**Benchtop automatic screw locking machine**

**Who needs it and why**
- Suppliers who equip small electronics assembly lines. Their customers still drive short M2 screws by hand, slowly and with uneven torque.
- A middle-priced machine; 200 a year.

**The work**
- Aluminium back plate, 104.4 × 171.4 × 1 mm, with four M2 holes at 84 × 160 mm. It has a 5.1 mm tooling hole and a 5.1 mm wide slot, 128 mm apart and 17.5 mm off the long centre line.
- Loose ISO 7045 M2 screws, head 4.0 mm.

**Goals**
- The operator loads one plate while another is being screwed.
- All four holes are reached in one setting at every loading place.
- At most 4 s a screw.
- Torque adjustable from 0.05 to 0.5 N·m.
- Return to a taught point within 0.1 mm.
- Later work: up to 100 mm high, with 350 mm of fore-and-aft reach.
- Loads: 10 kg at each loading place, 5 kg on the head.

**Limits**
- Body and fixed fittings within 900 wide × 1,100 deep × 900 mm high; loose hoses may hang outside.
- At most 90 kg.
- 230 V single phase, 435 W; shop air at 0.4 to 0.6 MPa through an 8 mm tube.
- Electrical equipment to IEC 60204-1.
- The emergency stop cuts power to all motion, and nothing may drop.
- Dropped screws stay out of guides and drives.
- Electrics can be serviced with the machine on its bench.

**Who makes it**
- A small sheet-metal and machining shop.
- Tooling money covers one simple tool at most.
- Its deburring tumbler takes pieces up to 300 mm; longer edges are finished by hand.

## Design

**What the brief asks of the axes**

The loads are small: 98 N at each loading place, 49 N on the head, and a few newtons to seat a screw. Speed, reach beside the screw supply and tidy leads decide more than strength.

**1. Two tables under a fixed bridge**

Two tables, Y1 and Y2, run fore and aft, 302 mm apart. One head moves across (X) and up and down (Z) on a fixed bridge. While one table works, the other can be unloaded.
- A travelling bridge would have to carry beam and head together, over the operator's hands, with a drive on each side.
- An indexing turntable would still need two horizontal axes at the head to reach all four holes.

**2. One screw presenter, in the middle**

Short M2 screws are hardly longer than their heads are wide, so they can tumble in a blow-feed hose. The head therefore fetches each screw by vacuum from a bought presenter with an indexing disc. One between the tables serves both; a second would add cost and width.

The price is reach. At working height the 84 mm wide slide must clear the 123 mm wide presenter: 42 + 61.5 = 103.5 mm from the middle, taken as 105. X runs from −210 to 190 mm, where the screw heads on its cover stop 3.85 mm short of the motor box. The fixtures slide 40 mm on slots. Pushed in by 30 mm, they put the holes at 105.5 and 189.5 mm.

**3. Belts for X and Y**

A 20-tooth pulley moves a 3 mm pitch belt 60 mm a turn, so 600 mm/s needs only 600 rpm. A screw of 10 mm lead would need 3,600 rpm, too fast for a stepper.

Each motor holds 1.9 N·m, and about a third is left at speed: 0.63 / 0.00955 m = 66 N. A loaded table of about 13 kg gets 5 m/s², and a head of about 11 kg with its tool gets 6 m/s². The belt is drawn to 35 N a run, which at rest puts 70 N on a shaft that may carry 75 N. With a saddle near its motor, the short run goes slack from about 40 N of drive force, so the ramps there have to stay near 3 m/s². When the short run pulls, it takes most of the force, and the shaft briefly carries about 100 N, which is over its limit. Before release the X and Y motors need a stronger shaft bearing, or their pulleys a support at the free end; the life of the motor's bearings is still to be tested.

Miniature 15 mm profile rails guide all three belt axes. Y travels 400 mm. The Y motors hang under the deck, because the covers are only 32 mm high.

**4. A ball screw and a brake for Z**

Stroke is 120 mm. The nozzle's tip reaches from 247 to 367 mm above the bench, and the fixture's floor is at 249 mm.

A 20 mm lead gives 300 mm/s at 900 rpm. The 1.2 N·m motor pushes 339 N at standstill and about 113 N at speed, against 69 N for 7 kg of slide and tool. That lead runs back under load: 69 × 0.02 / 2π = 0.22 N·m. A 1 N·m power-off brake holds it.

**5. A driver that floats**

The bought driver covers 0.03 to 0.7 N·m at 1,000 rpm. It rides on its own short rail with 10 mm of float. Its spring presses with about 10 N at rest and 15 N after 4 mm, where a fin breaks a sensor's beam and Z stops.

The nozzle sleeve has a 4.2 mm bore for the 4.0 mm head. Vacuum lifts the sleeve with 14.1 mm² × 0.08 MPa = 1.1 N, so its spring gives 3.3 N. The sleeve is hardened stainless 420, ground to slide in the nozzle body.

**6. A closed beam, because the bit stands far in front**

The bit is 170 mm ahead of the beam's axis. A 25 N push there twists the beam by 4.2 N·m. The 60 × 125 mm box, with an 8 mm front wall and 4 mm elsewhere, lets the bit move about 0.002 mm. A flat 12 mm plate of that height is some 35 times softer in twist: 0.07 mm, over half the allowance.

The beam is 6063-T6 extrusion, and its die is the one tool we buy. Its milled ends sit 3 mm deep in two 25 mm aluminium columns.

**7. A sheet base under a milled deck**

An 8 mm 6061 plate carries both Y axes, the presenter and the bridge, so one milling job sets their positions. Four folded bulkheads of 2 mm steel, welded to the floor tray, support it. A cast base would need a pattern and add mass. The deck may sag about 0.1 mm under a loaded table; the driver's float takes that up.

**8. Keeping screws out**

Each Y saddle passes under a fixed steel cover and rises on both sides of it to the table. The X saddle reaches round the top and bottom of the bridge cover, whose face needs no slot.

Where a Y saddle runs, the cover's sides have to end 18 mm above the deck, and a screw could roll in under them. An aluminium kerb 3 mm high therefore lines each side, 1 mm below the saddle; the middle of a rolling 4.0 mm head is only 2 mm up. Beyond the saddle's run the sides come down to 1 mm. The deck has no spare holes, since one of 6.6 mm would let a screw fall into the base.

**9. Fixtures that refuse a plate turned end for end**

The fixtures are phenolic laminate, with a loose acetal nest that doesn't scratch the plate. Two 5 mm pins, off centre, locate nest and work, though they don't refuse a plate laid face down; the buyer has still to be asked for a feature on the plate that could prevent this. A loose plate with a ball knob weighs the work down.

The nest leaves 1.8 mm under the 1 mm plate, room for a screw of only 2.8 mm, and even the shortest standard M2 screw is 3 mm long. The fixture's floor therefore has a pocket 6 mm deep under each hole, which makes room for 1 + 1.8 + 6 = 8.8 mm.

**10. Power, leads and the stop**

- Three supplies add up to 350 + 60 + 25 = 435 W.
- The stop button drops a safety relay, which cuts the stepper drives, the brake, the driver and the presenter. Only the reset button closes it again.
- Mains, power and signal leads pass the bulkheads in separate trunking. Deck, console and each outer panel of the base have their own earth lead.
- Leads rise in ducts in the columns and reach the head through two cable chains. The driver's cable and the air hose hang in loops at the right rear.

**Making**
- Covers and panels: 1.5 mm DC01 steel, laser-cut, bent and powder-coated; the flat duct covers are zinc-plated. This needs no tool.
- Small sheet pieces are tumbled; long blanks are brushed before bending.
- Columns, saddles, tables and head parts: 6061-T6, milled.
- Kerbs: 6061-T6 flat bar, 10 × 3 mm, sawn and drilled.
- Nozzle parts: turned from stainless steel and brass.
- Bought: rails, motors, belts, ball screw, bearings, driver, presenter, chains, valves, supplies, drives and controls.

**Assembly and service**
1. Weld and coat the tray with its bulkheads, then fit and wire the electrics from above.
2. Screw the kerbs to the deck, then build both Y axes and the presenter's seat on it.
3. Build X on the beam, add the columns, and lower the bridge onto the deck's dowels.
4. Lower the deck onto the bulkheads; fit console and rear panel.
5. Add Z, driver, nozzle, chains and hoses.
6. Plug in the leads through the open sides, then close the side panels.
7. Fit the fixtures, set the pickup point, home and teach.

For service the side panels come off sideways past the columns. The right one carries the air regulator and the driver's socket, so their lines are undone first.

**Check against the brief**
- Loading during work: met by the layout, since a table at its front end holds its plate about 39 mm ahead of the bit; for safe hands it needs the guard named below.
- Four holes in one setting: met at both tables, on the right with only 0.5 mm to spare at each end, so the fixture has to be set that closely. The right table covers only 85 mm of width in one setting, so wider patterns there need the fixture moved.
- 4 s a screw: to be tested. Two X runs take about 1 s, the Z moves 1.1 s and driving about 0.4 s, which leaves 1.5 s for suction, settling and the slowed last 25 mm at the right.
- Torque: met, 0.03 to 0.7 N·m.
- 0.1 mm repeatability: to be tested. A sixteenth step is 0.019 mm, but there are no encoders, so lost steps show only at homing.
- 100 mm high work: met, with 18 mm above it less the screw's length.
- 350 mm reach: met, 400 mm, but work of that length has to overhang its table, mostly at the front.
- 10 kg and 5 kg: the drives' force is enough, with 66 N for X and Y and 113 N against 69 N for Z, but the X and Y motor shafts are overloaded until they are changed as in section 3. A 5 kg tool on the float would also press on the screw with its weight, 49 N, so it needs a counter-spring, which isn't drawn.
- Size: met without the guard, about 811 × 976 × 792 mm with the head at its left end, where a cable chain reaches farthest out.
- Mass: to be weighed. The pieces add up to about 81 kg, which leaves about 9 kg for the guard, the leads and the hoses.
- 230 V: met. 435 W: to be tested; it is the supplies' full output, and their losses add to it. The drives' current is therefore set on the first machine: Z keeps the motors' 2.8 A, since carrying slide and tool takes 69 N of its 113 N at speed, and X and Y are turned down from there until a wattmeter at the inlet shows at most 435 W with all axes, the driver and the presenter running. Later machines get the same setting. It may cost acceleration. Air: met, with a regulator for 0.05 to 0.85 MPa.
- IEC 60204-1: to be tested. The stop button's light grey collar must first give way to a yellow background.
- Stop without a drop: the brake holds, with 1 N·m against 0.22 N·m; how far the slide sinks before it closes is to be tested.
- Dropped screws: missed in part. The Y covers keep out those from above, and the kerbs are there to stop those that roll on the deck, but one that lands on the bridge can fall through the 16 mm gap in its top where the X saddle runs. Before release the guard named below must roof over the bridge. A trial with loose screws has to show that none gets past a kerb or jams under a saddle. The Y saddles pass 4 mm above the deck, which leaves a 4.0 mm head no play, so they first need brushes at their ends that push screws aside.
- Service on the bench: met; with the side panels off, 92 mm are open between trunking and deck, and the tallest unit is 60 mm.
- Cost: not costed; the price and the shop's hours for 200 a year have to be worked out before release.

One more need is missed: the machine has no guard, and the gap of about 4 mm at the right end can trap a finger; the controller slows the head over the last 25 mm, but that isn't enough. Before release the machine needs a guard, within the limits on size and mass, that lets hands reach only a waiting table and keeps that table still meanwhile. Still to be worked out are its shape round the moving chains and hoses, its doors or light curtains, and a safe cut-off for each table's own drive, since the stop relay cuts all four drives together. The model doesn't have the guard yet.

design.py (build123d, millimetres) builds the pieces and their assembly, and ends with product, the parts list, where each made piece names the folder of its shop programs. Its other words: bodies: what moves as one, the first standing still; joins: how the copies of a body hold; joints: a tree, each at 0 in the pose drawn; stops: copies that meet at the end of a range; loops: pins that close a linkage; couples: gears, screws, belts and cables; springs: their two ends; cables: drawn only; order: each copy with the way it comes from, and how far; show: about six seconds of the product at work; carries: the load of its use; yearly: how many are made in a year; spec: the ratings, loads, sizes and flows of such a product; drives: what moves each axis; tools: tool points with their payload. Part 1 of 5:

FILE: design.py
"""Benchtop automatic screw locking machine: a fixed bridge with X and Z, two Y tables, an electric driver and a screw presenter."""
import math
from contextlib import contextmanager
from functools import cache, wraps

from build123d import *


UP, DOWN, RIGHT, LEFT, REAR, FRONT = (0, 0, 1), (0, 0, -1), (1, 0, 0), (-1, 0, 0), (0, 1, 0), (0, -1, 0)
SIDES = (-1, 1)
CUT = Mode.SUBTRACT

# ---- threads and fits
PITCH = {3: 0.5, 4: 0.7, 5: 0.8, 6: 1, 8: 1.25}
CORE = {3: 2.5, 4: 3.3, 5: 4.2, 6: 5, 8: 6.8}
CLEAR = {3: 3.4, 4: 4.5, 5: 5.5, 6: 6.6, 8: 9}
SINK = {3: 6.5, 4: 8, 5: 10, 6: 11}
CAP_HEAD = {3: (5.5, 2.5), 4: (7, 3), 5: (8.5, 4), 6: (10, 5), 8: (13, 6)}  # ISO 4762: diameter, key
BUTTON_HEAD = {3: (5.7, 1.65, 2), 4: (7.6, 2.2, 2.5)}  # ISO 7380: diameter, height, key
NUT = {4: (7, 3.2), 5: (8, 4.7), 6: (10, 5.2), 8: (13, 6.8)}  # ISO 4032: across flats, height
WASHER = {4: (4.3, 9, 0.8)}  # ISO 7089: bore, diameter, thickness
FLANGE_NUT, TOOTHED_WASHER = (10, 4.6), (4.3, 8, 0.5)  # M4, serrated: flange, height; DIN 6798 A
CLINCH = {3: (4.2, 6.3, 1.5), 4: (5.4, 7.9, 2)}  # self-clinching nuts: hole, diameter, height
STUD, SMALL_GROMMET, LARGE_GROMMET, BUSH_HOLE = 4, (14, 10, 18), (20, 15, 25), 7.9  # grommets: hole, bore, flange
DOWEL, DOWEL_TIGHT, DOWEL_SLIP, DOWEL_SLOT = 5, 4.98, 5.02, 5.05
LEAD_IN = 0.5
SHEET, HEAVY_SHEET, BRACKET_SHEET = 1.5, 2, 3  # all are bent on a radius of their thickness

# ---- base
WIDTH, DEPTH, DECK_Z = 700, 865, 190
HALF = WIDTH / 2
SKIRT_Z, FLOOR_Z = 23, 25
TRAY_Z = FLOOR_Z + SHEET
DECK_T = 8
DECK_UNDER = DECK_Z - DECK_T
SIDE_STRIP, END_STRIP, SEAM = 25, 14, 0.3
SLOPE, PANEL_L, NOSE_R = 55, 176, 50
SIN, COS = math.sin(math.radians(SLOPE)), math.cos(math.radians(SLOPE))
NOSE_Y, NOSE_Z = -PANEL_L * COS + SHEET * SIN, DECK_Z - PANEL_L * SIN - SHEET * COS
PANEL = Plane((0, 0, DECK_Z), RIGHT, (0, -SIN, COS))
STOP_AT, GREEN_AT, ROCKER_AT = (-290, -75), (0, -75), (284, -79)
BUTTONS_AT = [(-290, -124), (0, -136)] + [(s * x, y) for s in SIDES for x in (132.5, 203) for y in (-55.5, -105.5)]
BUTTON_HOLE, GREEN_HOLE, ROCKER_CUT = 16.2, 22.3, (22, 28.5)
BULKHEAD_Y = (19, 268, 520, 838)
BULKHEAD_HALF, BULKHEAD_FLANGE, WINDOW, WINDOW_PITCH = 344, 28, (190, 114), 220
DECK_SCREW_X, FOOT_X = (90, 212, 300), 300
DECK_SCREWS = [(s * x, y, DECK_Z) for y in BULKHEAD_Y for x in DECK_SCREW_X for s in SIDES if x == DECK_SCREW_X[-1] or y in BULKHEAD_Y[::3]]
FEET = [(s * FOOT_X, y, FLOOR_Z) for y in (BULKHEAD_Y[0], *BULKHEAD_Y[2:]) for s in SIDES]  # the middle pair carries the bridge
END_SCREW_X, END_SCREW_IN, STRIP_X = (-283, 0, 283), 8, 333
CONSOLE_SCREWS = [(x, END_SCREW_IN, DECK_Z) for x in END_SCREW_X]
REAR_SCREWS = [(x, DEPTH - END_SCREW_IN, DECK_Z) for x in END_SCREW_X]
STRIP_SCREWS = [(s * STRIP_X, y, DECK_Z) for s in SIDES for y in (24, 362, 600, 835)]
LOW_Z, TRAY_RIM = 37, 21
CHEEK_SCREWS = [(s * HALF, -20, LOW_Z) for s in SIDES]
SIDE_SCREWS = [(s * HALF, y, LOW_Z) for s in SIDES for y in (60, 310, 570, 810)]
REAR_LOW_SCREWS = [(x, DEPTH, LOW_Z) for x in END_SCREW_X]
DECK_FITTINGS = [(-STRIP_X, 97, DECK_Z), (STRIP_X, 298, DECK_Z)]
LEAD_HOLES = [(s * 76, 404, DECK_Z) for s in SIDES]
REGULATOR_AT, REGULATOR_OUT, PLUG_AT = (HALF, 260, 146), 22, (388, 400, 172)
REGULATOR_RING = (28, 33, 21, 29)  # bore, diameter, and from where to where above the ports
REGULATOR_SCREWS = [(HALF - SHEET, REGULATOR_AT[1] + s * 14, REGULATOR_AT[2]) for s in SIDES]
PLUG_SCREWS = [(HALF + BRACKET_SHEET, PLUG_AT[1] + s * 10, 150) for s in SIDES]
SIDE_GROMMETS = [(HALF, PLUG_AT[1], 110), (HALF, 150, 95)]

# ---- rear panel and electrics
REAR_Z = 105
INLET_AT, FAN_AT, BUZZER_AT = (220, DEPTH, REAR_Z), (0, DEPTH, REAR_Z), (-250, DEPTH, REAR_Z)
REAR_SOCKETS = [(x, DEPTH, REAR_Z) for x in (56, 84)]
INLET_SCREWS = [(INLET_AT[0] + s * 20, DEPTH, REAR_Z) for s in SIDES]
FAN_PITCH = 71.5
FAN_SCREWS = [(s * FAN_PITCH / 2, DEPTH, REAR_Z + t * FAN_PITCH / 2) for s in SIDES for t in SIDES]
BOARD, BOARD_AT, BOARD_INSET, STANDOFF_H = (180, 140, 1.6), (-225, 160), 4, 10  # its plugs are reached with the left panel off
BOARD_HOLES = [(s * (BOARD[0] / 2 - BOARD_INSET), t * (BOARD[1] / 2 - BOARD_INSET)) for s in (-1, 0, 1) for t in SIDES]
# the board's plugs and their poles, along its front, rear, left and right edges
PLUG_ROWS = ({"left buttons": 5, "middle buttons": 3, "right buttons": 5, "pendant": 4, "buzzer": 2, "presenter": 2},
             {"Y1 drive": 4, "Y2 drive": 4, "X drive": 4, "Z drive": 4, "Y1 home": 3, "Y2 home": 3, "X home": 3, "Z home": 4},
             {"supply": 2, "head ejector": 2, "head blow-off": 2, "vacuum switch": 3, "brake": 2},
             {"left ejector": 3, "right ejector": 3, "stop relay": 2, "driver": 3, "link": 4})
PLUG_PITCH, PLUG_INSET, PLUG_H = (19, 17), 7, 7
PLUGS = {name: ((k - (len(row) - 1) / 2) * PLUG_PITCH[edge // 2], SIDES[edge % 2] * (BOARD[1 - edge // 2] / 2 - PLUG_INSET - 5 * (edge < 2)))[::1 if edge < 2 else -1]
         for edge, row in enumerate(PLUG_ROWS) for k, name in enumerate(row)}
# size, places on the tray, and half the pitches of the screws
STEPPER_DRIVE = ((76, 118, 34), [(x, 400) for x in (-270, -180, 125, 215)], (0, 55))
STOP_RELAY = ((45, 100, 60), [(105, 150)], (0, 46))
TABLE_EJECTOR = ((30, 100, 46), [(x, 140) for x in (170, 225)], (0, 46))
MAIN_SUPPLY = ((115, 215, 30), [(198, 680)], (45, 113.5))
FEEDER_SUPPLY = ((51, 78, 28), [(95, 765)], (0, 45))
DRIVER_SUPPLY = ((72, 130, 50), [(95, 625)], (0, 71))
UNITS = {"Stepper drive": STEPPER_DRIVE, "Stop relay": STOP_RELAY, "Table ejector": TABLE_EJECTOR, "Main supply": MAIN_SUPPLY, "Presenter supply": FEEDER_SUPPLY, "Driver supply": DRIVER_SUPPLY}
UNIT_FOOT = 2.5
# three lengths of trunking carry the leads through the bulkheads' windows, clear of their edges and of each other
TRUNK, TRUNK_WALL, TRUNK_SLOT, TRUNK_POST_H, TRUNK_SCREW_Y = (40, 820, 40), 1.5, (8, 20), 25, (60, 410, 760)
TRUNK_X, TRUNK_Z = {"signal": -30, "power": 30, "mains": 280}, FLOOR_Z + TRUNK_POST_H
# each protective conductor has a stud of its own on the tray: the incoming earth, the supplies', and the leads to the panels and the deck
EARTH_AT, SUPPLY_EARTH_AT = (250, 812, FLOOR_Z), (250, 547, FLOOR_Z)
BOND_AT = [(x, y, FLOOR_Z) for x, y in ((-290, 780), (-315, 610), (-318, -45), (322, 610), (-230, 658))]
LEFT_STUD, RIGHT_STUD, REAR_STUD, SKIRT_STUD, DECK_EARTH = (-HALF, 700, 90), (HALF, 700, 90), (-290, DEPTH, 90), (-HALF, -12, 75), (-151, 690, DECK_UNDER)

# ---- parts that the three belt axes share: s along the travel, w across it, h above the rails' bed
TRAVEL, OVERRUN = 400, 3
RAIL_15 = dict(w=15, h=10, pitch=40, top=16, gap=4, block=(42.1, 26.7, 32), holes=(20, 25), deep=4)  # MGN15C
RAIL_12 = dict(w=12, h=8, pitch=25, top=13, gap=3, block=(45.4, 32.4, 27), holes=(20, 20), deep=3.5)  # MGN12H
RAIL_SINK, RAIL_GROOVE = 4.5, 1
SEAT_H, SADDLE_H, WING_H, CHEEK_H, COVER_H, SKIRT_H = RAIL_15["top"] - RAIL_GROOVE, 27, (4, 16), 36, 32, 18
CHANNEL_W, CHANNEL_H = 12.5, 22
BELT_PITCH, BELT_W, BELT_BACK, BELT_LAND, BELT_TOOTH, BELT_H = 3, 15, 0.8, 0.38, 1.15, 11  # HTD 3M
TEETH = 20
PITCH_R = TEETH * BELT_PITCH / (2 * math.pi)
PULLEY_FLANGE, PULLEY_FACE, PULLEY_HUB = (23, 1.2), 16.3, (16, 7.5)
MOTOR_SIDE, MOTOR_PITCH, MOTOR_PILOT, MOTOR_FLANGE, MOTOR_SHAFT, MOTOR_REACH = 56.4, 47.14, 38.1, 5, (8, 21), 19  # NEMA 23
PILOT_BORE = 38.15
MOTOR_HOLES = [(s * MOTOR_PITCH / 2, t * MOTOR_PITCH / 2) for s in SIDES for t in SIDES]
JAW_L, JAW_W, JAW_H, JAW_SCREW_S, JAW_SCREW_W = 60, 0.75, 3, 22, 4.3
JAW_FACE, JAW_GROOVE = PITCH_R - BELT_LAND, (2.2, BELT_TOOTH + 0.05)  # width and depth, for the teeth of an HTD 3M belt
JAW_GROOVE_S = [(k + 0.5) * BELT_PITCH - JAW_L / 2 for k in range(JAW_L // BELT_PITCH)]
JAW_LAND, JAW_LAND_H, BELT_SQUEEZE = 24, (20, 26.5), 0.15  # screwed down on a land beside the belt, the belt plate squeezes both ends so much
BELT_PLATE_W = PITCH_R + BELT_BACK - BELT_SQUEEZE
BELT_PLATE_SCREWS = [(s * JAW_LAND / 4, BELT_PLATE_W, 23) for s in SIDES]
FLAG_S, FLAG_H, FLAG_SCREW_S = (-19, 58), (6, 16), 13
SENSOR_REACH, SENSOR_SCREW_S, SENSOR_BEAM_H, BUSH_SINK = 52, 8.5, 11, 1.5  # the jaw stays clear of the sensor while the buffer gives way
IDLER_H = (BELT_H - PULLEY_FACE / 2 - PULLEY_FLANGE[1], BELT_H + PULLEY_FACE / 2 + PULLEY_FLANGE[1])
IDLER_SPACER = 8
IDLER_BEARINGS = (IDLER_H[0], IDLER_H[0] + 5 + IDLER_SPACER)
TENSIONER, TENSION_SCREW_S, TENSION_TRAVEL, JACK_H = (54, 24, 10), 16, 6, 6
POST_SHANK, POST_COLLAR, POST_JOURNAL, POST_THREAD = 7, 9, 5, 6
END_BLOCK_T, END_BLOCK_SCREW_W, COVER_SCREW_W, SKIRT_SCREW_H, BUMPER_AT, BUMPER = 12, 24, 39, 23, (31.5, 20), (13, 13)
BUMPER_SEATS = [(END_BLOCK_T / 2, -s * BUMPER_AT[0], BUMPER_AT[1]) for s in SIDES]

# ---- Y axes
TABLE_X, TABLE_Y = 151, (260.5, 254.5)
TABLE, CHEEK_W, CHEEK_AT, CHEEK_SCREW_S = (155, 136, 12), 10, 62, 25
TABLE_AHEAD = 50  # of its saddle, so that the fixture's rear edge comes under the bit
Y_COVER_W, Y_COVER_S, Y_NOSE_R = 108, (15, 845), 6
Y_RAIL_W, Y_BLOCK_S, Y_RAIL_L = 29, 55, 580
Y_FRONT_BLOCK, Y_REAR_BLOCK, Y_IDLER, Y_MOTOR = 29, 838, 78, 780
Y_MIN = Y_FRONT_BLOCK + END_BLOCK_T / 2 + BUMPER[1] + OVERRUN + TABLE[0] / 2
Y_RAIL_S = Y_MIN + TRAVEL / 2
Y_STOP_BLOCK = 2 * Y_MIN + TRAVEL - Y_FRONT_BLOCK
# kerbs between the end blocks keep rolling screws out; the saddle passes 1 mm above them
KERB, KERB_AT, KERB_SINK, KERB_SCREW_S = (Y_STOP_BLOCK - Y_FRONT_BLOCK - END_BLOCK_T - 1, 10, 3), 51, 1.7, (-270, -90, 90, 270)
KERB_POINTS = [(Y_RAIL_S + s, t * KERB_AT) for s in KERB_SCREW_S for t in SIDES]
TABLE_Z = DECK_Z + CHEEK_H + TABLE[2]
GRID, FIXTURE_S = 25, 19
FIXTURE, FIXTURE_OUT, FIXTURE_RIM, FIXTURE_FLOOR = (180, 262, 15), 43, 7, 11
# A fixture is pushed in on slots and clamped before the points are taught. At working height the head clears the presenter from 105 outward, and X ends at 190:
# the slots bring any point of the work between these two, and the setting all four of its screws.
FIXTURE_SHIFT, FIXTURE_SET = 40, 30
FIXTURE_SCREWS = [(FIXTURE_OUT + s * GRID, t * 2 * GRID) for s in SIDES for t in SIDES]
FIXTURE_DOWELS = [(FIXTURE_OUT, t * 1.5 * GRID) for t in SIDES]
FINGER_NOTCH = (20, 14, 5)  # its width, and how far it runs under the nest and below it
NEST_T, NEST_WINDOW, NEST_RECESS, WORK_X, WORK_T = 3, (105, 172), 1.2, 16.5, 1
WORK_PINS = [(34, t * 64) for t in SIDES]  # they locate nest, work and inner plate; off centre, so that none goes on the wrong way round
WORK_HOLE_AT = (42, 80)  # an M2 screw at each corner of the work
SCREW_POCKET = (4, 6)  # width and depth, in the fixture's floor under each of these screws
NEST_SLOTS = [(-66, -92, 5, 22), (-52, -110, 10, 7), (-58, -72, 9, 7), (-59, -32, 10, 7), (-58, 14, 10, 7), (-50, 36, 14, 16), (-55, 56, 9, 7), (-62, 72, 9, 7), (-69, 98, 5, 22), (-16, -108, 22, 24), (54, -108, 9, 7)]
INNER_PLATE, INNER_X, KNOB_D = (80, 144, 8), 18, 18

# ---- columns and bridge
COLUMN_T, COLUMN_Y, BRIDGE_Y, BRIDGE_Z = 25, (373, 503), 330, (452, 580)
INNER_HALF = HALF - COLUMN_T
BEAM_Y, BEAM_Z, BEAM_H = BRIDGE_Y + COVER_H, sum(BRIDGE_Z) / 2, BRIDGE_Z[1] - BRIDGE_Z[0] - 2 * SHEET
BEAM_TOP = BEAM_Z + BEAM_H / 2
BEAM_DEEP, BEAM_WALL, PORT_D = 60, 4, 4.5
BEAM_HALF = INNER_HALF + 3  # its milled ends lie in a seat in each column
BEAM_PORTS = [(y, BEAM_Z + s * 46) for y in (381, 412) for s in SIDES]
DUCT_Y, DUCT_DEEP = (426, 468), 17
COLUMN_BOLTS = [(s * (HALF - COLUMN_T / 2), y, DECK_Z) for s in SIDES for y in (385, 491)]
COLUMN_DOWELS = [(s * (HALF - 10), y, DECK_Z) for s in SIDES for y in (399, 478)]
DUCT_COVER_Y, DUCT_COVER_Z = (400, 482), (192, 450)
DUCT_SCREWS = [(y, z) for y in (408, 474) for z in (202, 302, 402)]
HOOK_Y, HOOK_Z, HOOK_REACH, HOOK_H = (385, 485), 324, 39, 12
HOOK_SCREW_Y = (403, 467)
END_PLATE_T, END_PLATE_SCREW_Z = 12, 20
TOP_SCREWS = [(s * (HALF - COLUMN_T / 2), y, BRIDGE_Z[1]) for s in SIDES for y in (417, 490)]
TOP_LIP, REAR_COVER_SCREWS = 14, [(s * (HALF - COLUMN_T / 2), COLUMN_Y[1], z) for s in SIDES for z in (470, 550)]
BOX_X, BOX_Y, BOX_R, VENTS, VENT_PITCH, VENT_D, VENT_AT = (243, HALF), 253, 9, 8, 10, 3.2, (297, 517)
BOX_Z = (BRIDGE_Z[0] - SHEET, BRIDGE_Z[1] + SHEET)  # it laps over the front cover
BOX_SCREWS = [(256, BEAM_Y - SKIRT_SCREW_H, z) for z in BRIDGE_Z]
X_SADDLE_L, X_CHEEK_W, X_RAIL_W, X_BLOCK_S, X_RAIL_L = 92, (66.5, 78), 40, 23, 520
X_IDLER, X_MOTOR, X_MOUNT, X_MOUNT_SCREW_W, X_LEAD_W = -280.5, 295.5, (57, 82), 34, -53.5
X_MIDDLE = -10  # of the travel, which ends just short of the motor box; the controller slows the head over the last 25
X_OVERRUN = (OVERRUN, 0.5)  # at the right a pair of buffers stands close behind the travel, and stops the head short of the motor box
X_STOP_BLOCKS = [X_MIDDLE + s * (TRAVEL / 2 + X_SADDLE_L / 2 + overrun + BUMPER[1] + END_BLOCK_T / 2) for s, overrun in zip(SIDES, X_OVERRUN)]
X_RAIL_S = sum(X_STOP_BLOCKS) / 2
HEAD_SCREW_S, HEAD_SCREW_W = 40, 72
LINK, CHAIN_H, CHAIN_W, CHAIN_BEND, CHAIN_SCREW_Y = 32.5, 25, 36, 39, 8
CHAIN_Z = BRIDGE_Z[1] + CHAIN_H / 2
# each chain: y, x where its loop starts, the way the loop points, and its links below, round the loop and above
FRONT_CHAIN, REAR_CHAIN = (392, -221, -1, 15, 5, 5), (442, 206, 1, 14, 6, 4)
CHAINS = {"front": FRONT_CHAIN, "rear": REAR_CHAIN}
TOP_GROMMETS = [(303, FRONT_CHAIN[0], BRIDGE_Z[1]), (-305, REAR_CHAIN[0], BRIDGE_Z[1])]

# ---- head
Z_TRAVEL, FLOAT_TRAVEL, SLEEVE_TRAVEL = 120, 10, 4
Z_COVER_W, Z_COVER_Y, Z_COVER_Z, Z_COVER_R, Z_WINDOW = 95, 248, (436, 792), 8, (77, 503)
PLATE_HALF, PLATE_Y, PLATE_Z = Z_COVER_W / 2 - SHEET, (316, BEAM_Y - CHEEK_H), (425, 690)
Z_COVER_SCREWS = [(321, z) for z in (460, 522, 620)]
SCREW_Y, SCREW_D, SCREW_LEAD, SCREW_Z = 294, 12, 20, (439, 642)
NUT_Z, NUT_L, NUT_PCD = 540, 46, 32
NUT_SCREWS = [(s * NUT_PCD / 8 ** 0.5, SCREW_Y + t * NUT_PCD / 8 ** 0.5, NUT_Z - NUT_L / 2) for s in SIDES for t in SIDES]
Z_RAIL_X, Z_RAIL_L, Z_SEAT_Y = 29.5, 180, PLATE_Y[0] + RAIL_GROOVE - RAIL_12["top"]
BLOCK_HALF, BLOCK_Y, LOWER_Z, UPPER_Z, BUFFER_Y, BUFFER = 37, 280.5, (427, 448), (632, 656), 290, (10, 8)
BLOCK_SCREWS = [(s * x, PLATE_Y[0], z) for x, z in ((15, 434), (22, 644)) for s in SIDES]
BLOCK_DOWELS = [(s * x, PLATE_Y[0], z) for x, z in ((29, 436), (31, 646)) for s in SIDES]
RETAINER_SCREWS, RETAINER_T = [(s * 17, SCREW_Y, UPPER_Z[1]) for s in SIDES], 3
RETAINER_NIP = 0.3  # the bearings stand so far proud of their block, so that the retainer clamps them
Z_MOTOR_Z, COUPLING_Z = 700, (666, 691)
MOUNT_SCREWS = [(s * 38, sum(PLATE_Y) / 2, PLATE_Z[1]) for s in SIDES]
MOUNT_DOWELS = [(s * 12, sum(PLATE_Y) / 2, PLATE_Z[1]) for s in SIDES]
Z_SENSOR_AT, FLAG_PIN_Y, FLAG_LUG = (-15, BLOCK_Y, sum(UPPER_Z) / 2), BLOCK_Y - SENSOR_BEAM_H, (7, 10)
SLIDE_HALF, SLIDE_Y, SLIDE_Z, FOOT_Y, FOOT_Z = 42, (270, 278), (397, NUT_Z + NUT_L / 2), 253, 415
SLIDE_SCREWS = [(s * Z_RAIL_X, SLIDE_Y[0], NUT_Z + t * 16) for s in SIDES for t in SIDES]
SLIDE_DOWELS = [(s * Z_RAIL_X, SLIDE_Y[1], NUT_Z) for s in SIDES]
FLOAT_RAIL_Y, FLOAT_RAIL_Z, FLOAT_RAIL_L, FLOAT_BLOCK_Z = SLIDE_Y[0] + RAIL_GROOVE, 457.5, 75, 450
FLOAT_HALF, FLOAT_Y, FLOAT_TOP, EAR_Y, ROD_Y = 18, (251, FLOAT_RAIL_Y - RAIL_12["top"]), 512, 268, 261
FLOAT_TRIP, FLOAT_FIN = 4, (3, 7, 9)  # once the driver has floated so far, a fin breaks a sensor's beam and Z stops
FLOAT_SENSOR_AT = (0, SLIDE_Y[0] + 2, FLOAT_TOP + FLOAT_TRIP)
SPRING_X, SPRING_EAR_Z, ROD_L, BUMPER_X, BUMPER_EAR_Z = -33, (417, 423), 40, 28, (438, 454)
ADJUSTER_L = 50
STOP_PIN_AT = (BUMPER_X, SLIDE_Y[0], BUMPER_EAR_Z[1] + FLOAT_TRAVEL + DOWEL / 2)
BIT_Y, BRACKET_HALF, BRACKET_Y, BRACKET_Z = 222, 35.5, 193, (399, 411)
BRACKET_SEAT_Y = FLOAT_Y[0] + 1  # the shoulder of this rebate squares the driver to its rail
BRACKET_SCREWS = [(s * 10, FLOAT_Y[1], sum(BRACKET_Z) / 2) for s in SIDES]
CLAMP_HALF, CLAMP_Y, CLAMP_T, CLAMP_SCREW_X, PINCH_AT = 33.5, (197, 249), 10, 24, (12, 243.5)
DRIVER_D, DRIVER_TOP_D, DRIVER_Z, DRIVER_NOSE_D, COLLAR_Z = 33, 43, (BRACKET_Z[1], 497, 551, 570), 28, (379, 392)
HOLDER_D, HOLDER_Z, HOLDER_THREAD, HOLDER_WINDOW = 21, (356, COLLAR_Z[0]), 18, (10, 367)
HOLDER_THREAD_L = (6, 8)  # below and above
LOCK_RING_D, LOCK_RING_H = 18, 10
NOZZLE_D, NOZZLE_AF, NOZZLE_THREAD, NOZZLE_Z, NOZZLE_BORE, NOZZLE_LIP, PORT_Z = 13.8, 14, 12, (319, 337, 345, 361), 7, 8, 330
SLEEVE_D, SLEEVE_BORE, SLEEVE_MOUTH, SLEEVE_TIP, SLEEVE_FLANGE = 6, 4.2, 0.4, 307, (6.7, 1.5)  # the bore takes the 4.0 head of an ISO 7045 M2 screw
SLEEVE_TOP = NOZZLE_Z[0] + NOZZLE_LIP + SLEEVE_FLANGE[1]
BUSH_HEAD, BUSH_NOSE_D, BUSH_BORE, BUSH_GUIDE, BIT_D, CHUCK_Z = (10, 3), 5.4, 3.5, (4.1, 12), 4, (365, 376)
BUSH_THREAD, BUSH_THREAD_L, BUSH_RELIEF = 8, 7, (6.6, 2)  # M8 x 1, with a relief at each end
FLOAT_SPRING = dict(wire=0.9, outer=9, active_coils=10, free_length=40, fitted_length=FOOT_Z + ROD_L - SPRING_EAR_Z[1])
NOZZLE_SPRING = dict(wire=0.6, outer=6.8, active_coils=10, free_length=27, fitted_length=20)  # 3.3 N, against the 1.1 N with which the vacuum lifts the sleeve
NOZZLE_SEAT_Z = SLEEVE_TOP + NOZZLE_SPRING["fitted_length"]
SIDE_COVER_X, SIDE_COVER_Y, SIDE_COVER_Z = 63.5, 290, (640, 777)
SIDE_COVER_SCREWS = [(36, PLATE_Y[1], z) for z in (748, 768)]
VALVE_SIZE, VALVE_Z, VALVE_SCREW_Z = (13, 28, 58), (672, 743), 20
CHAIN_BRACKET_SCREWS = [(s * x, PLATE_Y[1], 666) for s in SIDES for x in (19, 38)]
HEAD_GROMMET = (-36, PLATE_Y[1], 750)
FILTER_AT, FILTER_L, FILTER_DIP = (112, 380, 693), 46, 16
# on each side of the head a tie binds the driver's cable and a hose to the leads that come out of the chain
LEFT_TIE, RIGHT_TIE = Pos(-66, 352, 695) * Rot(0, -105, 0), Pos(85, 379, 673) * Rot(0, 180, 0)
TIE_BUNDLE, TIE_W, TIE_T, TIE_HEAD = 13, 3.6, 1.2, (6.4, 4.6, 6.2)

# ---- presenter
FEEDER, FEEDER_Y, FEEDER_Z, FEEDER_STEP = (123, 181, 145), 203, 204, (52, 85)
SEAT_PLAY, SEAT_WALLS = 1.5, (6, 8)  # screws in the front and rear walls set the pickup point under the bit, so far either way, and clamp it there
SEAT_L = FEEDER[1] + 2 * SEAT_PLAY + sum(SEAT_WALLS)
SEAT_FOOT, SEAT_TRAY, SEAT_Y = (132, SEAT_L + 2, 10), (128, SEAT_L, 21), FEEDER_Y - SEAT_PLAY - SEAT_WALLS[0] + SEAT_L / 2
SEAT_FOOT_SCREWS = [(s * 50, t * 80) for s in SIDES for t in SIDES]
SEAT_TRAY_SCREWS = [(s * 25, t * 50) for s in SIDES for t in SIDES]
STRIP, STRIP_SCREW_X, STRIP_Z, SEAT_STOP_X = (98, 10, 2), 43, 207, 25
SEAT_SEAM = (1.5, 2, 208)  # width, depth and height


# ================================================================ features
def drawn_at(*origin):
    """For a piece that is dimensioned from the machine's datums: it is kept about this origin of its own, and .place puts it back."""
    def wrap(make):
        @cache
        @wraps(make)
        def about_origin():
            return make().translate(-Vector(origin), transform=True)
        about_origin.place = [Pos(*origin)]
        return about_origin
    return wrap


def span(size, middle=0):
    return middle - size / 2, middle + size / 2


def shifted(points, way, distance):
    return [tuple(Vector(p) + Vector(way) * distance) for p in points]


def on_side(points, side):
    return [p for p in points if p[0] * side > 0]


def spots(points, out):
    """Locations on a face whose outward normal is out."""
    return [Plane(Vector(p), x_dir=REAR if abs(Vector(out).X) > 0.9 else RIGHT, z_dir=out).location for p in points]


def block(xs, ys, zs, mode=Mode.ADD, r=0, along=2):
    """A block between three pairs of planes; r rounds its edges along x (0), y (1) or z (2)."""
    size, middle = [abs(b - a) for a, b in (xs, ys, zs)], [(a + b) / 2 for a, b in (xs, ys, zs)]
    with BuildSketch((Plane.YZ, Plane.ZX, Plane.XY)[along]) as outline:
        u, v = size[(along + 1) % 3], size[(along + 2) % 3]
        RectangleRounded(u, v, r) if r else Rectangle(u, v)
    middle[along] -= size[along] / 2
    extrude(Pos(*middle) * outline.sketch, amount=size[along], dir=(RIGHT, REAR, UP)[along], mode=mode)


def prism(outline, plane, between, mode=Mode.ADD):
    """An outline (a face, or its corners) drawn on plane, extruded between two heights above it."""
    face = outline if isinstance(outline, (Face, Sketch)) else Face(Wire.make_polygon(outline))
    extrude(plane.offset(min(between)) * face, amount=max(between) - min(between), dir=plane.z_dir, mode=mode)


def turned(profile, mode=Mode.ADD):
    """A profile of (diameter, z) revolved about z."""
    revolve(Plane.XZ * Face(Wire.make_polygon([(d / 2, z) for d, z in profile])), Axis.Z, mode=mode)


def boss(points, out, d, height):
    with Locations(*spots(points, out)):
        Cylinder(d / 2, height, align=(Align.CENTER, Align.CENTER, Align.MIN))


def hexagon(af, zs, mode=Mode.ADD):
    with BuildSketch(Plane.XY.offset(zs[0])) as outline:
        RegularPolygon(af / 2, 6, major_radius=False)
    extrude(outline.sketch, amount=zs[1] - zs[0], mode=mode)


def drill(points, out, d, depth):
    with Locations(*spots(points, out)):
        Cylinder(d / 2, depth, align=(Align.CENTER, Align.CENTER, Align.MAX), mode=CUT)


def tap(points, out, m, depth, through=False):
    drill(points, out, m, depth)
    if not through:
        drill(points, out, CORE[m], depth + 2 * PITCH[m])


def ream(points, out, d, depth, through=False):
    drill(points, out, d, depth)
    if not through:
        drill(points, out, round(d - 0.2, 1), depth + 1)


def ream_to_point(points, out, d, depth):
    drill(points, out, d, depth)
    with Locations(*spots(shifted(points, out, -depth), out)):
        Cone(0, d / 2 - 0.1, 0.3 * (d - 0.2), align=(Align.CENTER, Align.CENTER, Align.MAX), mode=CUT)


def counterbore(points, out, m, sink, depth):
    drill(points, out, CLEAR[m], depth)
    drill(points, out, SINK[m], sink)


def lead_in(points, out, d, size=LEAD_IN):
    with Locations(*spots(points, out)):
        Cone(d / 2, d / 2 + size, size, align=(Align.CENTER, Align.CENTER, Align.MAX), mode=CUT)


def slot(points, out, length, width, depth, angle=0):
    with BuildSketch() as outline:
        SlotOverall(length, width, rotation=angle)
    for place in spots(points, out):
        extrude(place * outline.sketch, amount=depth, dir=-Vector(out), mode=CUT)


def folded(corners, t, radii=None):
    """The section of a bent sheet: its outside runs through corners and turns left; radii are the outer ones."""
    corners, sides = [Vector(p) for p in corners], []
    ways = [(b - a).normalized() for a, b in zip(corners, corners[1:])]
    for inset in (0, t):
        edges, at = [], corners[0] + Vector(UP).cross(ways[0]) * inset
        for corner, a, b, r in zip(corners[1:], ways, ways[1:], radii or [2 * t] * (len(ways) - 1)):
            centre = corner - a * r * math.tan(math.radians(a.get_angle(b)) / 2) + Vector(UP).cross(a) * r
            arc = [centre - Vector(UP).cross(way) * (r - inset) for way in (a, (a + b).normalized(), b)]
            edges += [Edge.make_line(at, arc[0]), Edge.make_three_point_arc(*arc)]
            at = arc[2]
        sides.append(edges + [Edge.make_line(at, corners[-1] + Vector(UP).cross(ways[-1]) * inset)])
    ends = [Edge.make_line(sides[0][0] @ 0, sides[1][0] @ 0), Edge.make_line(sides[0][-1] @ 1, sides[1][-1] @ 1)]
    return Face(Wire(sides[0] + sides[1] + ends))


ELEVATION = Plane.XZ  # x and z, seen from the front; heights above it are -y


def rail_holes(rail, length):
    count = int((length - 12) // rail["pitch"]) + 1
    return [(k - (count - 1) / 2) * rail["pitch"] for k in range(count)]


def block_holes(rail, centres):
    return [(s + i * rail["holes"][0] / 2, w + j * rail["holes"][1] / 2) for s, w in centres for i in SIDES for j in SIDES]


def corners_of(dx, dy):
    return sorted({(s * dx, t * dy) for s in SIDES for t in SIDES})


def unit_screws(unit):
    _, places, (dx, dy) = unit
    return [(x + u, y + v, TRAY_Z) for x, y in places for u, v in corners_of(dx, dy)]


def chain_pins(chain):
    """The pins of a cable chain as (x, z), from its fixed end on the bridge to its moving end on the head."""
    _, x, way, below, loop, above = chain
    r = LINK / (2 * math.sin(math.pi / loop / 2))
    arc = [(x + way * r * math.sin(math.pi * k / loop), CHAIN_Z + r - r * math.cos(math.pi * k / loop)) for k in range(loop + 1)]
    return [(x - way * k * LINK, CHAIN_Z) for k in range(below, 0, -1)] + arc + [(x - way * k * LINK, CHAIN_Z + 2 * r) for k in range(1, above + 1)]


def chain_screws(chain, moving):
    """Where the screws of a chain's end link meet the face that carries it."""
    x, z = chain_pins(chain)[-1 if moving else 0]
    return [(x + chain[2] * LINK / 2, chain[0] + s * CHAIN_SCREW_Y, z + (CHAIN_H if moving else -CHAIN_H) / 2) for s in SIDES]


Y_FRAMES = [Plane((s * TABLE_X, 0, DECK_Z), REAR, UP) for s in SIDES]
X_FRAME = Plane((0, BEAM_Y, BEAM_Z), RIGHT, FRONT)


def at(frame, points, h=0):
    """Points (s, w) of an axis, h above its bed, in the machine's coordinates."""
    return [tuple(frame.from_local_coords((s, w, h))) for s, w in points]


def axis_bed(frame, rail_s, rail_w, rail_l, end_blocks, idler, home):
    """Rail seats and holes that a belt axis needs in its bed."""
    out, turn = tuple(frame.z_dir), 90 if frame.x_dir.Y else 0
    for w in (-rail_w, rail_w):  # each rail lies against the inner flank of its groove
        with BuildSketch(frame) as groove:
            with Locations((rail_s, w + math.copysign(0.5, w))):
                RectangleRounded(rail_l + 14, RAIL_15["w"] + 1, 6.5)
        extrude(groove.sketch, amount=-RAIL_GROOVE, mode=CUT)
    tap(at(frame, [(rail_s + s, t * rail_w) for s in rail_holes(RAIL_15, rail_l) for t in SIDES]), out, 3, DECK_T, through=True)
    tap(at(frame, [(s, t * END_BLOCK_SCREW_W) for s in end_blocks for t in SIDES] + [(idler + t * TENSION_SCREW_S, 0) for t in SIDES]), out, 4, DECK_T, through=True)
    slot(at(frame, [(idler, 0)]), out, POST_COLLAR + 1 + TENSION_TRAVEL, POST_COLLAR + 1, DECK_T, turn)
    tap(at(frame, [(home + SENSOR_REACH + t * SENSOR_SCREW_S, 0) for t in SIDES]), out, 3, DECK_T, through=True)
    for d, depth in ((BUSH_HOLE, DECK_T), (10, BUSH_SINK)):  # the sensor's lead goes down through a bush
        drill(at(frame, [(home + SENSOR_REACH, 0)]), out, d, depth)


# ================================================================ base
UNIT_SCREWS = [p for unit in UNITS.values() for p in unit_screws(unit)]
TRAY_NUTS = shifted(UNIT_SCREWS, DOWN, SHEET)
STANDOFFS = [(BOARD_AT[0] + x, BOARD_AT[1] + y, FLOOR_Z) for x, y in BOARD_HOLES]
TRUNK_POSTS = [(x, y, FLOOR_Z) for x in TRUNK_X.values() for y in TRUNK_SCREW_Y]


@drawn_at(0, 0, FLOOR_Z)
def make_floor_tray():
    side, rear, rim, flat = HALF - SHEET, DEPTH - SHEET, FLOOR_Z + TRAY_RIM, HALF - 3 * SHEET - 1
    with BuildPart() as tray:
        block((-flat, flat), (NOSE_Y + SHEET + 1, 100), (FLOOR_Z, TRAY_Z), r=NOSE_R - 5)
        prism(folded([(-side, rim), (-side, FLOOR_Z), (side, FLOOR_Z), (side, rim)], SHEET), ELEVATION, (40, 8 - rear))
        prism(folded([(rear - 20, FLOOR_Z), (rear, FLOOR_Z), (rear, rim)], SHEET), Plane.YZ, (-flat, flat))
        drill(shifted(REAR_LOW_SCREWS, FRONT, SHEET), REAR, CLINCH[3][0], SHEET)
        for s in SIDES:
            drill(shifted(on_side(CHEEK_SCREWS + SIDE_SCREWS, s), (-s, 0, 0), SHEET), (s, 0, 0), CLINCH[3][0], SHEET)
        drill(TRAY_NUTS + STANDOFFS + TRUNK_POSTS, DOWN, CLINCH[3][0], SHEET)
        drill([EARTH_AT, SUPPLY_EARTH_AT, *BOND_AT], DOWN, STUD, SHEET)
        drill(FEET, DOWN, CLEAR[8], SHEET)
        slot([(k * 14, -40, TRAY_Z) for k in range(-12, 13)], UP, 50, 5, SHEET, 90)  # cooling air comes in here
    return tray.part


@cache
def make_bulkhead():
    reach, high = BULKHEAD_FLANGE / 2, DECK_UNDER - TRAY_Z
    with BuildPart() as bulkhead:
        prism(folded([(-reach, 0), (reach, 0), (reach, high), (-reach, high)], HEAVY_SHEET), Plane.YZ, (-BULKHEAD_HALF, BULKHEAD_HALF))
        for k in (-1, 0, 1):
            block(span(WINDOW[0], k * WINDOW_PITCH), (0, reach), span(WINDOW[1], high / 2), CUT, r=12, along=1)
        drill([(s * x, 0, high) for x in DECK_SCREW_X for s in SIDES], UP, CLINCH[4][0], HEAVY_SHEET)
        drill([(s * FOOT_X, 0, 0) for s in SIDES], DOWN, CLEAR[8], HEAVY_SHEET)
    return bulkhead.part


@drawn_at(0, 0, DECK_Z)
def make_deck():
    edge, field = HALF - 2 * SHEET, HALF - SIDE_STRIP - SEAM
    with BuildPart() as deck:
        block((-edge, edge), (2 * SHEET, DEPTH - 2 * SHEET), (DECK_UNDER, DECK_Z - SHEET))
        block((-field, field), (END_STRIP + SEAM, DEPTH - END_STRIP - SEAM), (DECK_UNDER, DECK_Z))  # the panels' flanges lie flush round this field
        block((-edge, edge), COLUMN_Y, (DECK_UNDER, DECK_Z))  # the columns stand on the deck itself
        tap([DECK_EARTH], DOWN, 4, DECK_T, through=True)
        drill(DECK_SCREWS, UP, CLEAR[4], DECK_T)
        tap(CONSOLE_SCREWS + REAR_SCREWS + STRIP_SCREWS, UP, 3, DECK_T, through=True)
        drill(COLUMN_BOLTS, UP, CLEAR[8], DECK_T)
        ream(COLUMN_DOWELS, UP, DOWEL_TIGHT, DECK_T, through=True)
        tap(DECK_FITTINGS, UP, 8, DECK_T, through=True)
        drill(LEAD_HOLES, UP, BUSH_HOLE, DECK_T)
        slot([(s * (INNER_HALF + DUCT_DEEP / 2 + 1), sum(DUCT_Y) / 2, DECK_Z) for s in SIDES], UP, 40, 14, DECK_T, 90)
        tap([(x, SEAT_Y + y, DECK_Z) for x, y in SEAT_FOOT_SCREWS], UP, 5, DECK_T, through=True)
        for frame in Y_FRAMES:
            axis_bed(frame, Y_RAIL_S, Y_RAIL_W, Y_RAIL_L, (Y_FRONT_BLOCK, Y_STOP_BLOCK, Y_REAR_BLOCK), Y_IDLER, Y_MIN + TRAVEL)
            tap(at(frame, KERB_POINTS), UP, 3, DECK_T, through=True)
            drill(at(frame, [(Y_MOTOR, 0)]), UP, PILOT_BORE, DECK_T)
            lead_in(at(frame, [(Y_MOTOR, 0)], -DECK_T), DOWN, PILOT_BORE)
            tap(at(frame, [(Y_MOTOR + s, w) for s, w in MOTOR_HOLES]), UP, 5, DECK_T, through=True)
    return deck.part


def side_panel(side):
    out, section = (side, 0, 0), [(side * HALF, SKIRT_Z), (side * HALF, DECK_Z), (side * (HALF - SIDE_STRIP), DECK_Z)]
    with BuildPart() as panel:
        prism(folded(section[::side], SHEET), ELEVATION, (-END_STRIP - SEAM, SHEET + SEAM - DEPTH))
        drill(on_side(STRIP_SCREWS, side), UP, CLEAR[3], SHEET)
        # notched round the column and the hose fitting, so that it comes off by itself and opens the base
        block((side * (INNER_HALF - 5), side * HALF), (COLUMN_Y[0] - 1, COLUMN_Y[1] + 1), (DECK_Z - 2 * SHEET - 0.5, DECK_Z), CUT)
        slot(shifted(on_side(DECK_FITTINGS, side), out, -8), UP, CLEAR[8] + 16, CLEAR[8], SHEET)
        drill(on_side([LEFT_STUD, RIGHT_STUD], side), out, STUD, SHEET)
        drill(on_side(SIDE_SCREWS, side), out, CLEAR[3], SHEET)
        if side > 0:
            drill(REGULATOR_SCREWS, LEFT, CLEAR[4], SHEET)
            drill(shifted(PLUG_SCREWS, LEFT, BRACKET_SHEET), out, CLINCH[3][0], SHEET)
            drill(SIDE_GROMMETS, out, SMALL_GROMMET[0], SHEET)
    return panel.part


@drawn_at(-HALF, 0, DECK_Z)
def make_left_panel():
    return side_panel(-1)


@drawn_at(HALF, 0, DECK_Z)
def make_right_panel():
    return side_panel(1)


@drawn_at(0, DEPTH, DECK_Z)
def make_rear_panel():
    inner, wall = HALF - SIDE_STRIP - SEAM, (DEPTH - SHEET, DEPTH)
    with BuildPart() as panel:
        prism(folded([(DEPTH, SKIRT_Z), (DEPTH, DECK_Z), (DEPTH - END_STRIP, DECK_Z)], SHEET), Plane.YZ, (-inner, inner))
        block((-HALF, HALF), wall, (SKIRT_Z, DECK_Z - 3 * SHEET))
        drill(REAR_SCREWS, UP, CLEAR[3], SHEET)
        drill(REAR_LOW_SCREWS, REAR, CLEAR[3], SHEET)
        block(span(27.5, INLET_AT[0]), wall, span(32, REAR_Z), CUT, r=2, along=1)  # IEC 60320 C14 with fuse
        drill(INLET_SCREWS, REAR, CLINCH[3][0], SHEET)
        drill([REAR_STUD], REAR, STUD, SHEET)
        drill(REAR_SOCKETS + [BUZZER_AT], REAR, BUTTON_HOLE, SHEET)
        drill(FAN_SCREWS, REAR, CLEAR[4], SHEET)
        for k in range(-4, 5):  # the fan's grille
            slot([(0, DEPTH, REAR_Z + 8 * k)], REAR, round(2 * math.sqrt(38 ** 2 - (8 * k) ** 2)), 5, SHEET)
    return panel.part


@drawn_at(0, 0, DECK_Z)
def make_sloped_panel():
    out, rise = tuple(PANEL.z_dir), NOSE_R / COS
    with BuildPart() as panel:
        prism(folded([(END_STRIP, DECK_Z), (0, DECK_Z), (-PANEL_L * COS, DECK_Z - PANEL_L * SIN)], SHEET), Plane.YZ, (-HALF, HALF))
        with BuildSketch(PANEL):  # the corners follow the skirt's rounding
            for s in SIDES:
                with Locations((s * HALF, -PANEL_L)):
                    Rectangle(2 * NOSE_R, 2 * rise)
                with Locations((s * (HALF - NOSE_R), rise - PANEL_L)):
                    Ellipse(NOSE_R, rise, mode=CUT)
        extrude(amount=5, both=True, mode=CUT)
        drill(CONSOLE_SCREWS, UP, CLEAR[3], SHEET)
        drill(at(PANEL, BUTTONS_AT + [STOP_AT]), out, BUTTON_HOLE, SHEET)
        drill(at(PANEL, [GREEN_AT]), out, GREEN_HOLE, SHEET)
        with BuildSketch(PANEL):
            with Locations(ROCKER_AT):
                Rectangle(*ROCKER_CUT)
        extrude(amount=-SHEET, mode=CUT)
    return panel.part


@drawn_at(0, 0, SKIRT_Z)
def make_skirt():
    def under(y):  # the underside of the sloped panel
        return NOSE_Z + (y - NOSE_Y) * SIN / COS
    turn = NOSE_Y + NOSE_R
    with BuildPart() as skirt:
        prism(folded([(-HALF, END_STRIP), (-HALF, NOSE_Y), (HALF, NOSE_Y), (HALF, END_STRIP)], SHEET, (NOSE_R, NOSE_R)), Plane.XY, (SKIRT_Z, DECK_Z - SHEET))
        block(span(WIDTH - 2 * NOSE_R), (NOSE_Y, turn), (NOSE_Z, DECK_Z), CUT)
        prism([(turn, under(turn)), (0, under(0)), (2, DECK_Z - SHEET), (2, DECK_Z + 5), (turn, DECK_Z + 5)], Plane.YZ, (-HALF, HALF), CUT)
        for s in SIDES:  # round the corner the top edge climbs with the panel, cut square to the sheet
            ribs = []
            for angle in (math.radians(a) for a in range(0, 91, 10)):
                low = under(turn - NOSE_R * math.cos(angle))
                ribs.append(Wire.make_polygon([(s * (HALF - NOSE_R + r * math.sin(angle)), turn - r * math.cos(angle), z) for r, z in ((NOSE_R - 5, low), (NOSE_R + 5, low), (NOSE_R + 5, DECK_Z + 5), (NOSE_R - 5, DECK_Z + 5))]))
            add(Solid.make_loft(ribs), mode=CUT)
            drill(on_side(CHEEK_SCREWS, s), (s, 0, 0), CLEAR[3], SHEET)
        drill([SKIRT_STUD], LEFT, STUD, SHEET)
    return skirt.part


@drawn_at(*PLUG_AT)
def make_socket_bracket():
    x, y, z = PLUG_AT
    with BuildPart() as bracket:
        prism(folded([(x + 14, z), (HALF, z), (HALF, z - 30)], BRACKET_SHEET), ELEVATION, span(32, -y))
        drill([PLUG_AT], UP, BUTTON_HOLE, BRACKET_SHEET)
        drill(PLUG_SCREWS, RIGHT, CLEAR[3], BRACKET_SHEET)
    return bracket.part


# ================================================================ parts of the belt axes
def saddle(length, half, rail_w, block_s):
    """A saddle that lies on four guide blocks, arches over the belt and reaches out under the cover's skirts."""
    clear = rail_w + RAIL_15["block"][2] / 2 + 0.5
    block(span(length), span(2 * half), WING_H)
    block(span(length), span(2 * clear + 7), (WING_H[0], SADDLE_H))
    block(span(length), span(2 * clear), (0, SEAT_H), CUT)
    block(span(length), span(2 * CHANNEL_W), (0, CHANNEL_H), CUT)
    for reach, top in ((JAW_L + 10, CHANNEL_H), (JAW_LAND + 8, SADDLE_H)):  # room for the belt plate, and a window for its tab and screws
        block(span(reach), (-1, BELT_PLATE_W + BRACKET_SHEET + 3), (0, top), CUT, r=3.2)
    counterbore([(s, w, SADDLE_H) for s, w in block_holes(RAIL_15, [(i * block_s, j * rail_w) for i in SIDES for j in SIDES])], UP, 3, 3.5, SADDLE_H - SEAT_H)
    drill([(i * JAW_SCREW_S, JAW_SCREW_W, SADDLE_H) for i in SIDES], UP, CLEAR[3], SADDLE_H - CHANNEL_H)


CHEEK_POINTS = [(i * CHEEK_SCREW_S, j * CHEEK_AT) for i in SIDES for j in SIDES]
CHEEK_DOWELS = [(0, j * CHEEK_AT) for j in SIDES]  # each runs from the saddle through a cheek into the table


@cache
def make_y_saddle():
    with BuildPart() as part:
        saddle(TABLE[0], TABLE[1] / 2, Y_RAIL_W, Y_BLOCK_S)
        front, inner = -TABLE[0] / 2, CHEEK_AT - CHEEK_W / 2
        for j in SIDES:  # these arms run forward beside the cover, under the cheeks
            block((front - TABLE_AHEAD, front), (j * inner, j * TABLE[1] / 2), WING_H)
        fillet(part.edges().filter_by(Axis.Z).filter_by(lambda edge: abs(edge.center().X - front) + abs(abs(edge.center().Y) - inner) < 0.01), 5.5)
        tap([(s - TABLE_AHEAD, w, WING_H[1]) for s, w in CHEEK_POINTS], UP, 4, WING_H[1] - WING_H[0], through=True)
        ream([(s - TABLE_AHEAD, w, WING_H[1]) for s, w in CHEEK_DOWELS], UP, DOWEL_TIGHT, WING_H[1] - WING_H[0], through=True)
    return part.part


HEAD_POINTS = [(i * HEAD_SCREW_S, j * HEAD_SCREW_W) for i in SIDES for j in SIDES]
HEAD_DOWELS = [(0, j * HEAD_SCREW_W) for j in SIDES]

@cache
def make_x_saddle():
    with BuildPart() as part:
        saddle(X_SADDLE_L, X_CHEEK_W[1], X_RAIL_W, X_BLOCK_S)
        for s in SIDES:
            block(span(X_SADDLE_L), [s * w for w in X_CHEEK_W], (WING_H[0], CHEEK_H))
        drill([(s, w, CHEEK_H) for s, w in HEAD_POINTS], UP, CLEAR[5], CHEEK_H)
        ream([(s, w, CHEEK_H) for s, w in HEAD_DOWELS], UP, DOWEL_TIGHT, 8)
    return part.part


@cache
def make_belt_jaw():
    (width, depth), hs = JAW_GROOVE, (JAW_H, CHANNEL_H)
    with BuildPart() as jaw:
        block(span(JAW_L), (JAW_W, JAW_FACE), hs)
        for s in JAW_GROOVE_S:
            block(span(width, s), (JAW_FACE - depth, JAW_FACE), hs, CUT)
        block(span(JAW_LAND), (JAW_W, BELT_PLATE_W), JAW_LAND_H)
        tap(BELT_PLATE_SCREWS, REAR, 3, 6)
        tap([(s * JAW_SCREW_S, JAW_SCREW_W, CHANNEL_H) for s in SIDES], UP, 3, 8)
        tap([(s * FLAG_SCREW_S, JAW_W, BELT_H) for s in SIDES], FRONT, 3, 4.3)
    return jaw.part


@cache
def make_belt_plate():
    with BuildPart() as plate:
        for length, top in ((JAW_L, JAW_LAND_H[0]), (JAW_LAND, SADDLE_H + 1)):
            block(span(length), (BELT_PLATE_W, BELT_PLATE_W + BRACKET_SHEET), (JAW_H, top), r=2, along=1)
        drill(BELT_PLATE_SCREWS, FRONT, CLEAR[3], BRACKET_SHEET)
    return plate.part


@cache
def make_home_flag():
    with BuildPart() as flag:
        block(FLAG_S, (JAW_W - SHEET, JAW_W), FLAG_H, r=1, along=1)
        drill([(s * FLAG_SCREW_S, JAW_W, BELT_H) for s in SIDES], REAR, CLEAR[3], SHEET)
    return flag.part


@cache
def make_end_block():
    half, top = Y_COVER_W / 2 - SHEET, COVER_H - SHEET
    with BuildPart() as end:
        with BuildSketch(Plane.YZ) as outline:
            Rectangle(2 * half, top, align=(Align.CENTER, Align.MIN))
            chamfer(outline.vertices().group_by(Axis.Y)[-1], 2)
            RectangleRounded(28, 2 * CHANNEL_H, 5.5, mode=CUT)  # the belt passes here
        extrude(amount=END_BLOCK_T / 2, both=True)
        counterbore([(0, s * END_BLOCK_SCREW_W, top) for s in SIDES], UP, 4, 8, top)
        tap([(0, s * COVER_SCREW_W, top) for s in SIDES], UP, 3, 5.5)
        for s in SIDES:
            tap([(0, s * half, SKIRT_SCREW_H)], (0, s, 0), 3, 5.5)
        tap(BUMPER_SEATS, RIGHT, 4, END_BLOCK_T, through=True)
    return end.part


@cache
def make_tensioner():
    length, width, t = TENSIONER
    with BuildPart() as tensioner:
        block(span(length), span(width), (-t, 0), r=3)
        ream([(0, 0, 0)], UP, POST_SHANK, t, through=True)
        lead_in([(0, 0, 0)], UP, POST_SHANK)
        slot([(s * TENSION_SCREW_S, 0, 0) for s in SIDES], UP, CLEAR[4] + TENSION_TRAVEL, CLEAR[4], t)
        tap([(-length / 2, 0, -JACK_H)], LEFT, 4, 8, through=True)  # the jack screw bears on the clamp screw's shank
    return tensioner.part


def idler_post_profile():
    shank, journal, low, seat, clip = POST_SHANK - 0.03, POST_JOURNAL - 0.01, -DECK_T - TENSIONER[2] + 0.5, IDLER_H[0], IDLER_BEARINGS[1] + 5
    return [(shank - 1, low), (shank, low + 0.5), (shank, -DECK_T), (POST_COLLAR, -DECK_T), (POST_COLLAR, seat - 1), (6.6, seat - 1), (6.6, seat), (journal, seat),
            (journal, clip), (4, clip), (4, clip + 0.75), (journal, clip + 0.75), (journal, clip + 1.4), (journal - 0.4, clip + 1.6)]


@cache
def make_idler_post():
    profile = idler_post_profile()
    with BuildPart() as post:
        turned([(0, profile[0][1]), *profile, (0, profile[-1][1])])
        tap([(0, 0, profile[0][1])], DOWN, 4, POST_THREAD)  # a screw draws its collar onto the tensioner
    return post.part


@cache
def make_x_motor_mount():
    top = BELT_H + MOTOR_REACH
    with BuildPart() as mount:
        block(span(X_MOUNT[0]), span(X_MOUNT[1]), (0, top))
        block(span(X_MOUNT[0]), span(40), (0, CHANNEL_H), CUT)
        drill([(0, 0, top)], UP, PILOT_BORE, top)
        lead_in([(0, 0, top)], UP, PILOT_BORE)
        tap([(s, w, top) for s, w in MOTOR_HOLES], UP, 5, 9)
        counterbore([(0, s * X_MOUNT_SCREW_W, top) for s in SIDES], UP, 5, 7, top)
    return mount.part


# ================================================================ tables
@cache
def make_y_cover():
    half, (front, rear) = Y_COVER_W / 2, Y_COVER_S
    flat = half - 2 * SHEET - 0.75
    with BuildPart() as cover:
        prism(folded([(half, SKIRT_H), (half, COVER_H), (-half, COVER_H), (-half, SKIRT_H)], SHEET), Plane.YZ, (front + Y_NOSE_R + 0.75, rear))
        prism(folded([(front + 20, COVER_H), (front, COVER_H), (front, 0.5)], SHEET, [Y_NOSE_R]), ELEVATION, (-flat, flat))  # open corners
        block((front, front + SHEET), (-half, half), (0.5, COVER_H - Y_NOSE_R - 0.75))
        end = rear + 2 * SHEET + 0.75  # behind the saddle's run it comes down to the deck on three sides and guards the motor pulley
        prism(folded([(end, 1), (end, COVER_H), (rear - 20, COVER_H)], SHEET), ELEVATION, (-flat, flat))
        drill([(Y_REAR_BLOCK, s * COVER_SCREW_W, COVER_H) for s in SIDES], UP, CLEAR[3], SHEET)
        for s in SIDES:
            block((Y_STOP_BLOCK + END_BLOCK_T / 2, rear), (s * half, s * (half - SHEET)), (1, SKIRT_H))
            block((front + SHEET + SEAM, Y_FRONT_BLOCK + END_BLOCK_T / 2), (s * half, s * (half - SHEET)), (1, COVER_H - Y_NOSE_R - 0.75))  # and in front of that run too
            drill([(Y_FRONT_BLOCK, s * half, SKIRT_SCREW_H)], (0, s, 0), CLEAR[3], SHEET)
    return cover.part


@cache
def make_kerb():
    length, width, t = KERB
    with BuildPart() as kerb:
        block(span(length), span(width), (0, t))
        counterbore([(s, 0, t) for s in KERB_SCREW_S], UP, 3, KERB_SINK, t)
    return kerb.part


@cache
def make_cheek():
    with BuildPart() as cheek:
        block(span(TABLE[0]), span(CHEEK_W), (0, CHEEK_H - WING_H[1]))
        drill([(s * CHEEK_SCREW_S, 0, 0) for s in SIDES], DOWN, CLEAR[4], CHEEK_H - WING_H[1])
        ream([(0, 0, 0)], DOWN, DOWEL_SLIP, CHEEK_H - WING_H[1], through=True)
    return cheek.part


@cache
def make_table():
    t = TABLE[2]
    with BuildPart() as table:
        block(span(TABLE[0]), span(TABLE[1]), (0, t))
        counterbore([(s, w, t) for s, w in CHEEK_POINTS], UP, 4, 4.5, t)
        ream([(s, w, 0) for s, w in CHEEK_DOWELS], DOWN, DOWEL_SLIP, 9)
        tap([(FIXTURE_S + i * GRID, j * GRID, t) for i in range(-3, 3) for j in (-1, 0, 1)], UP, 5, t, through=True)
        ream([(FIXTURE_S + y, 0, t) for _, y in FIXTURE_DOWELS], UP, DOWEL_TIGHT, t, through=True)
    return table.part
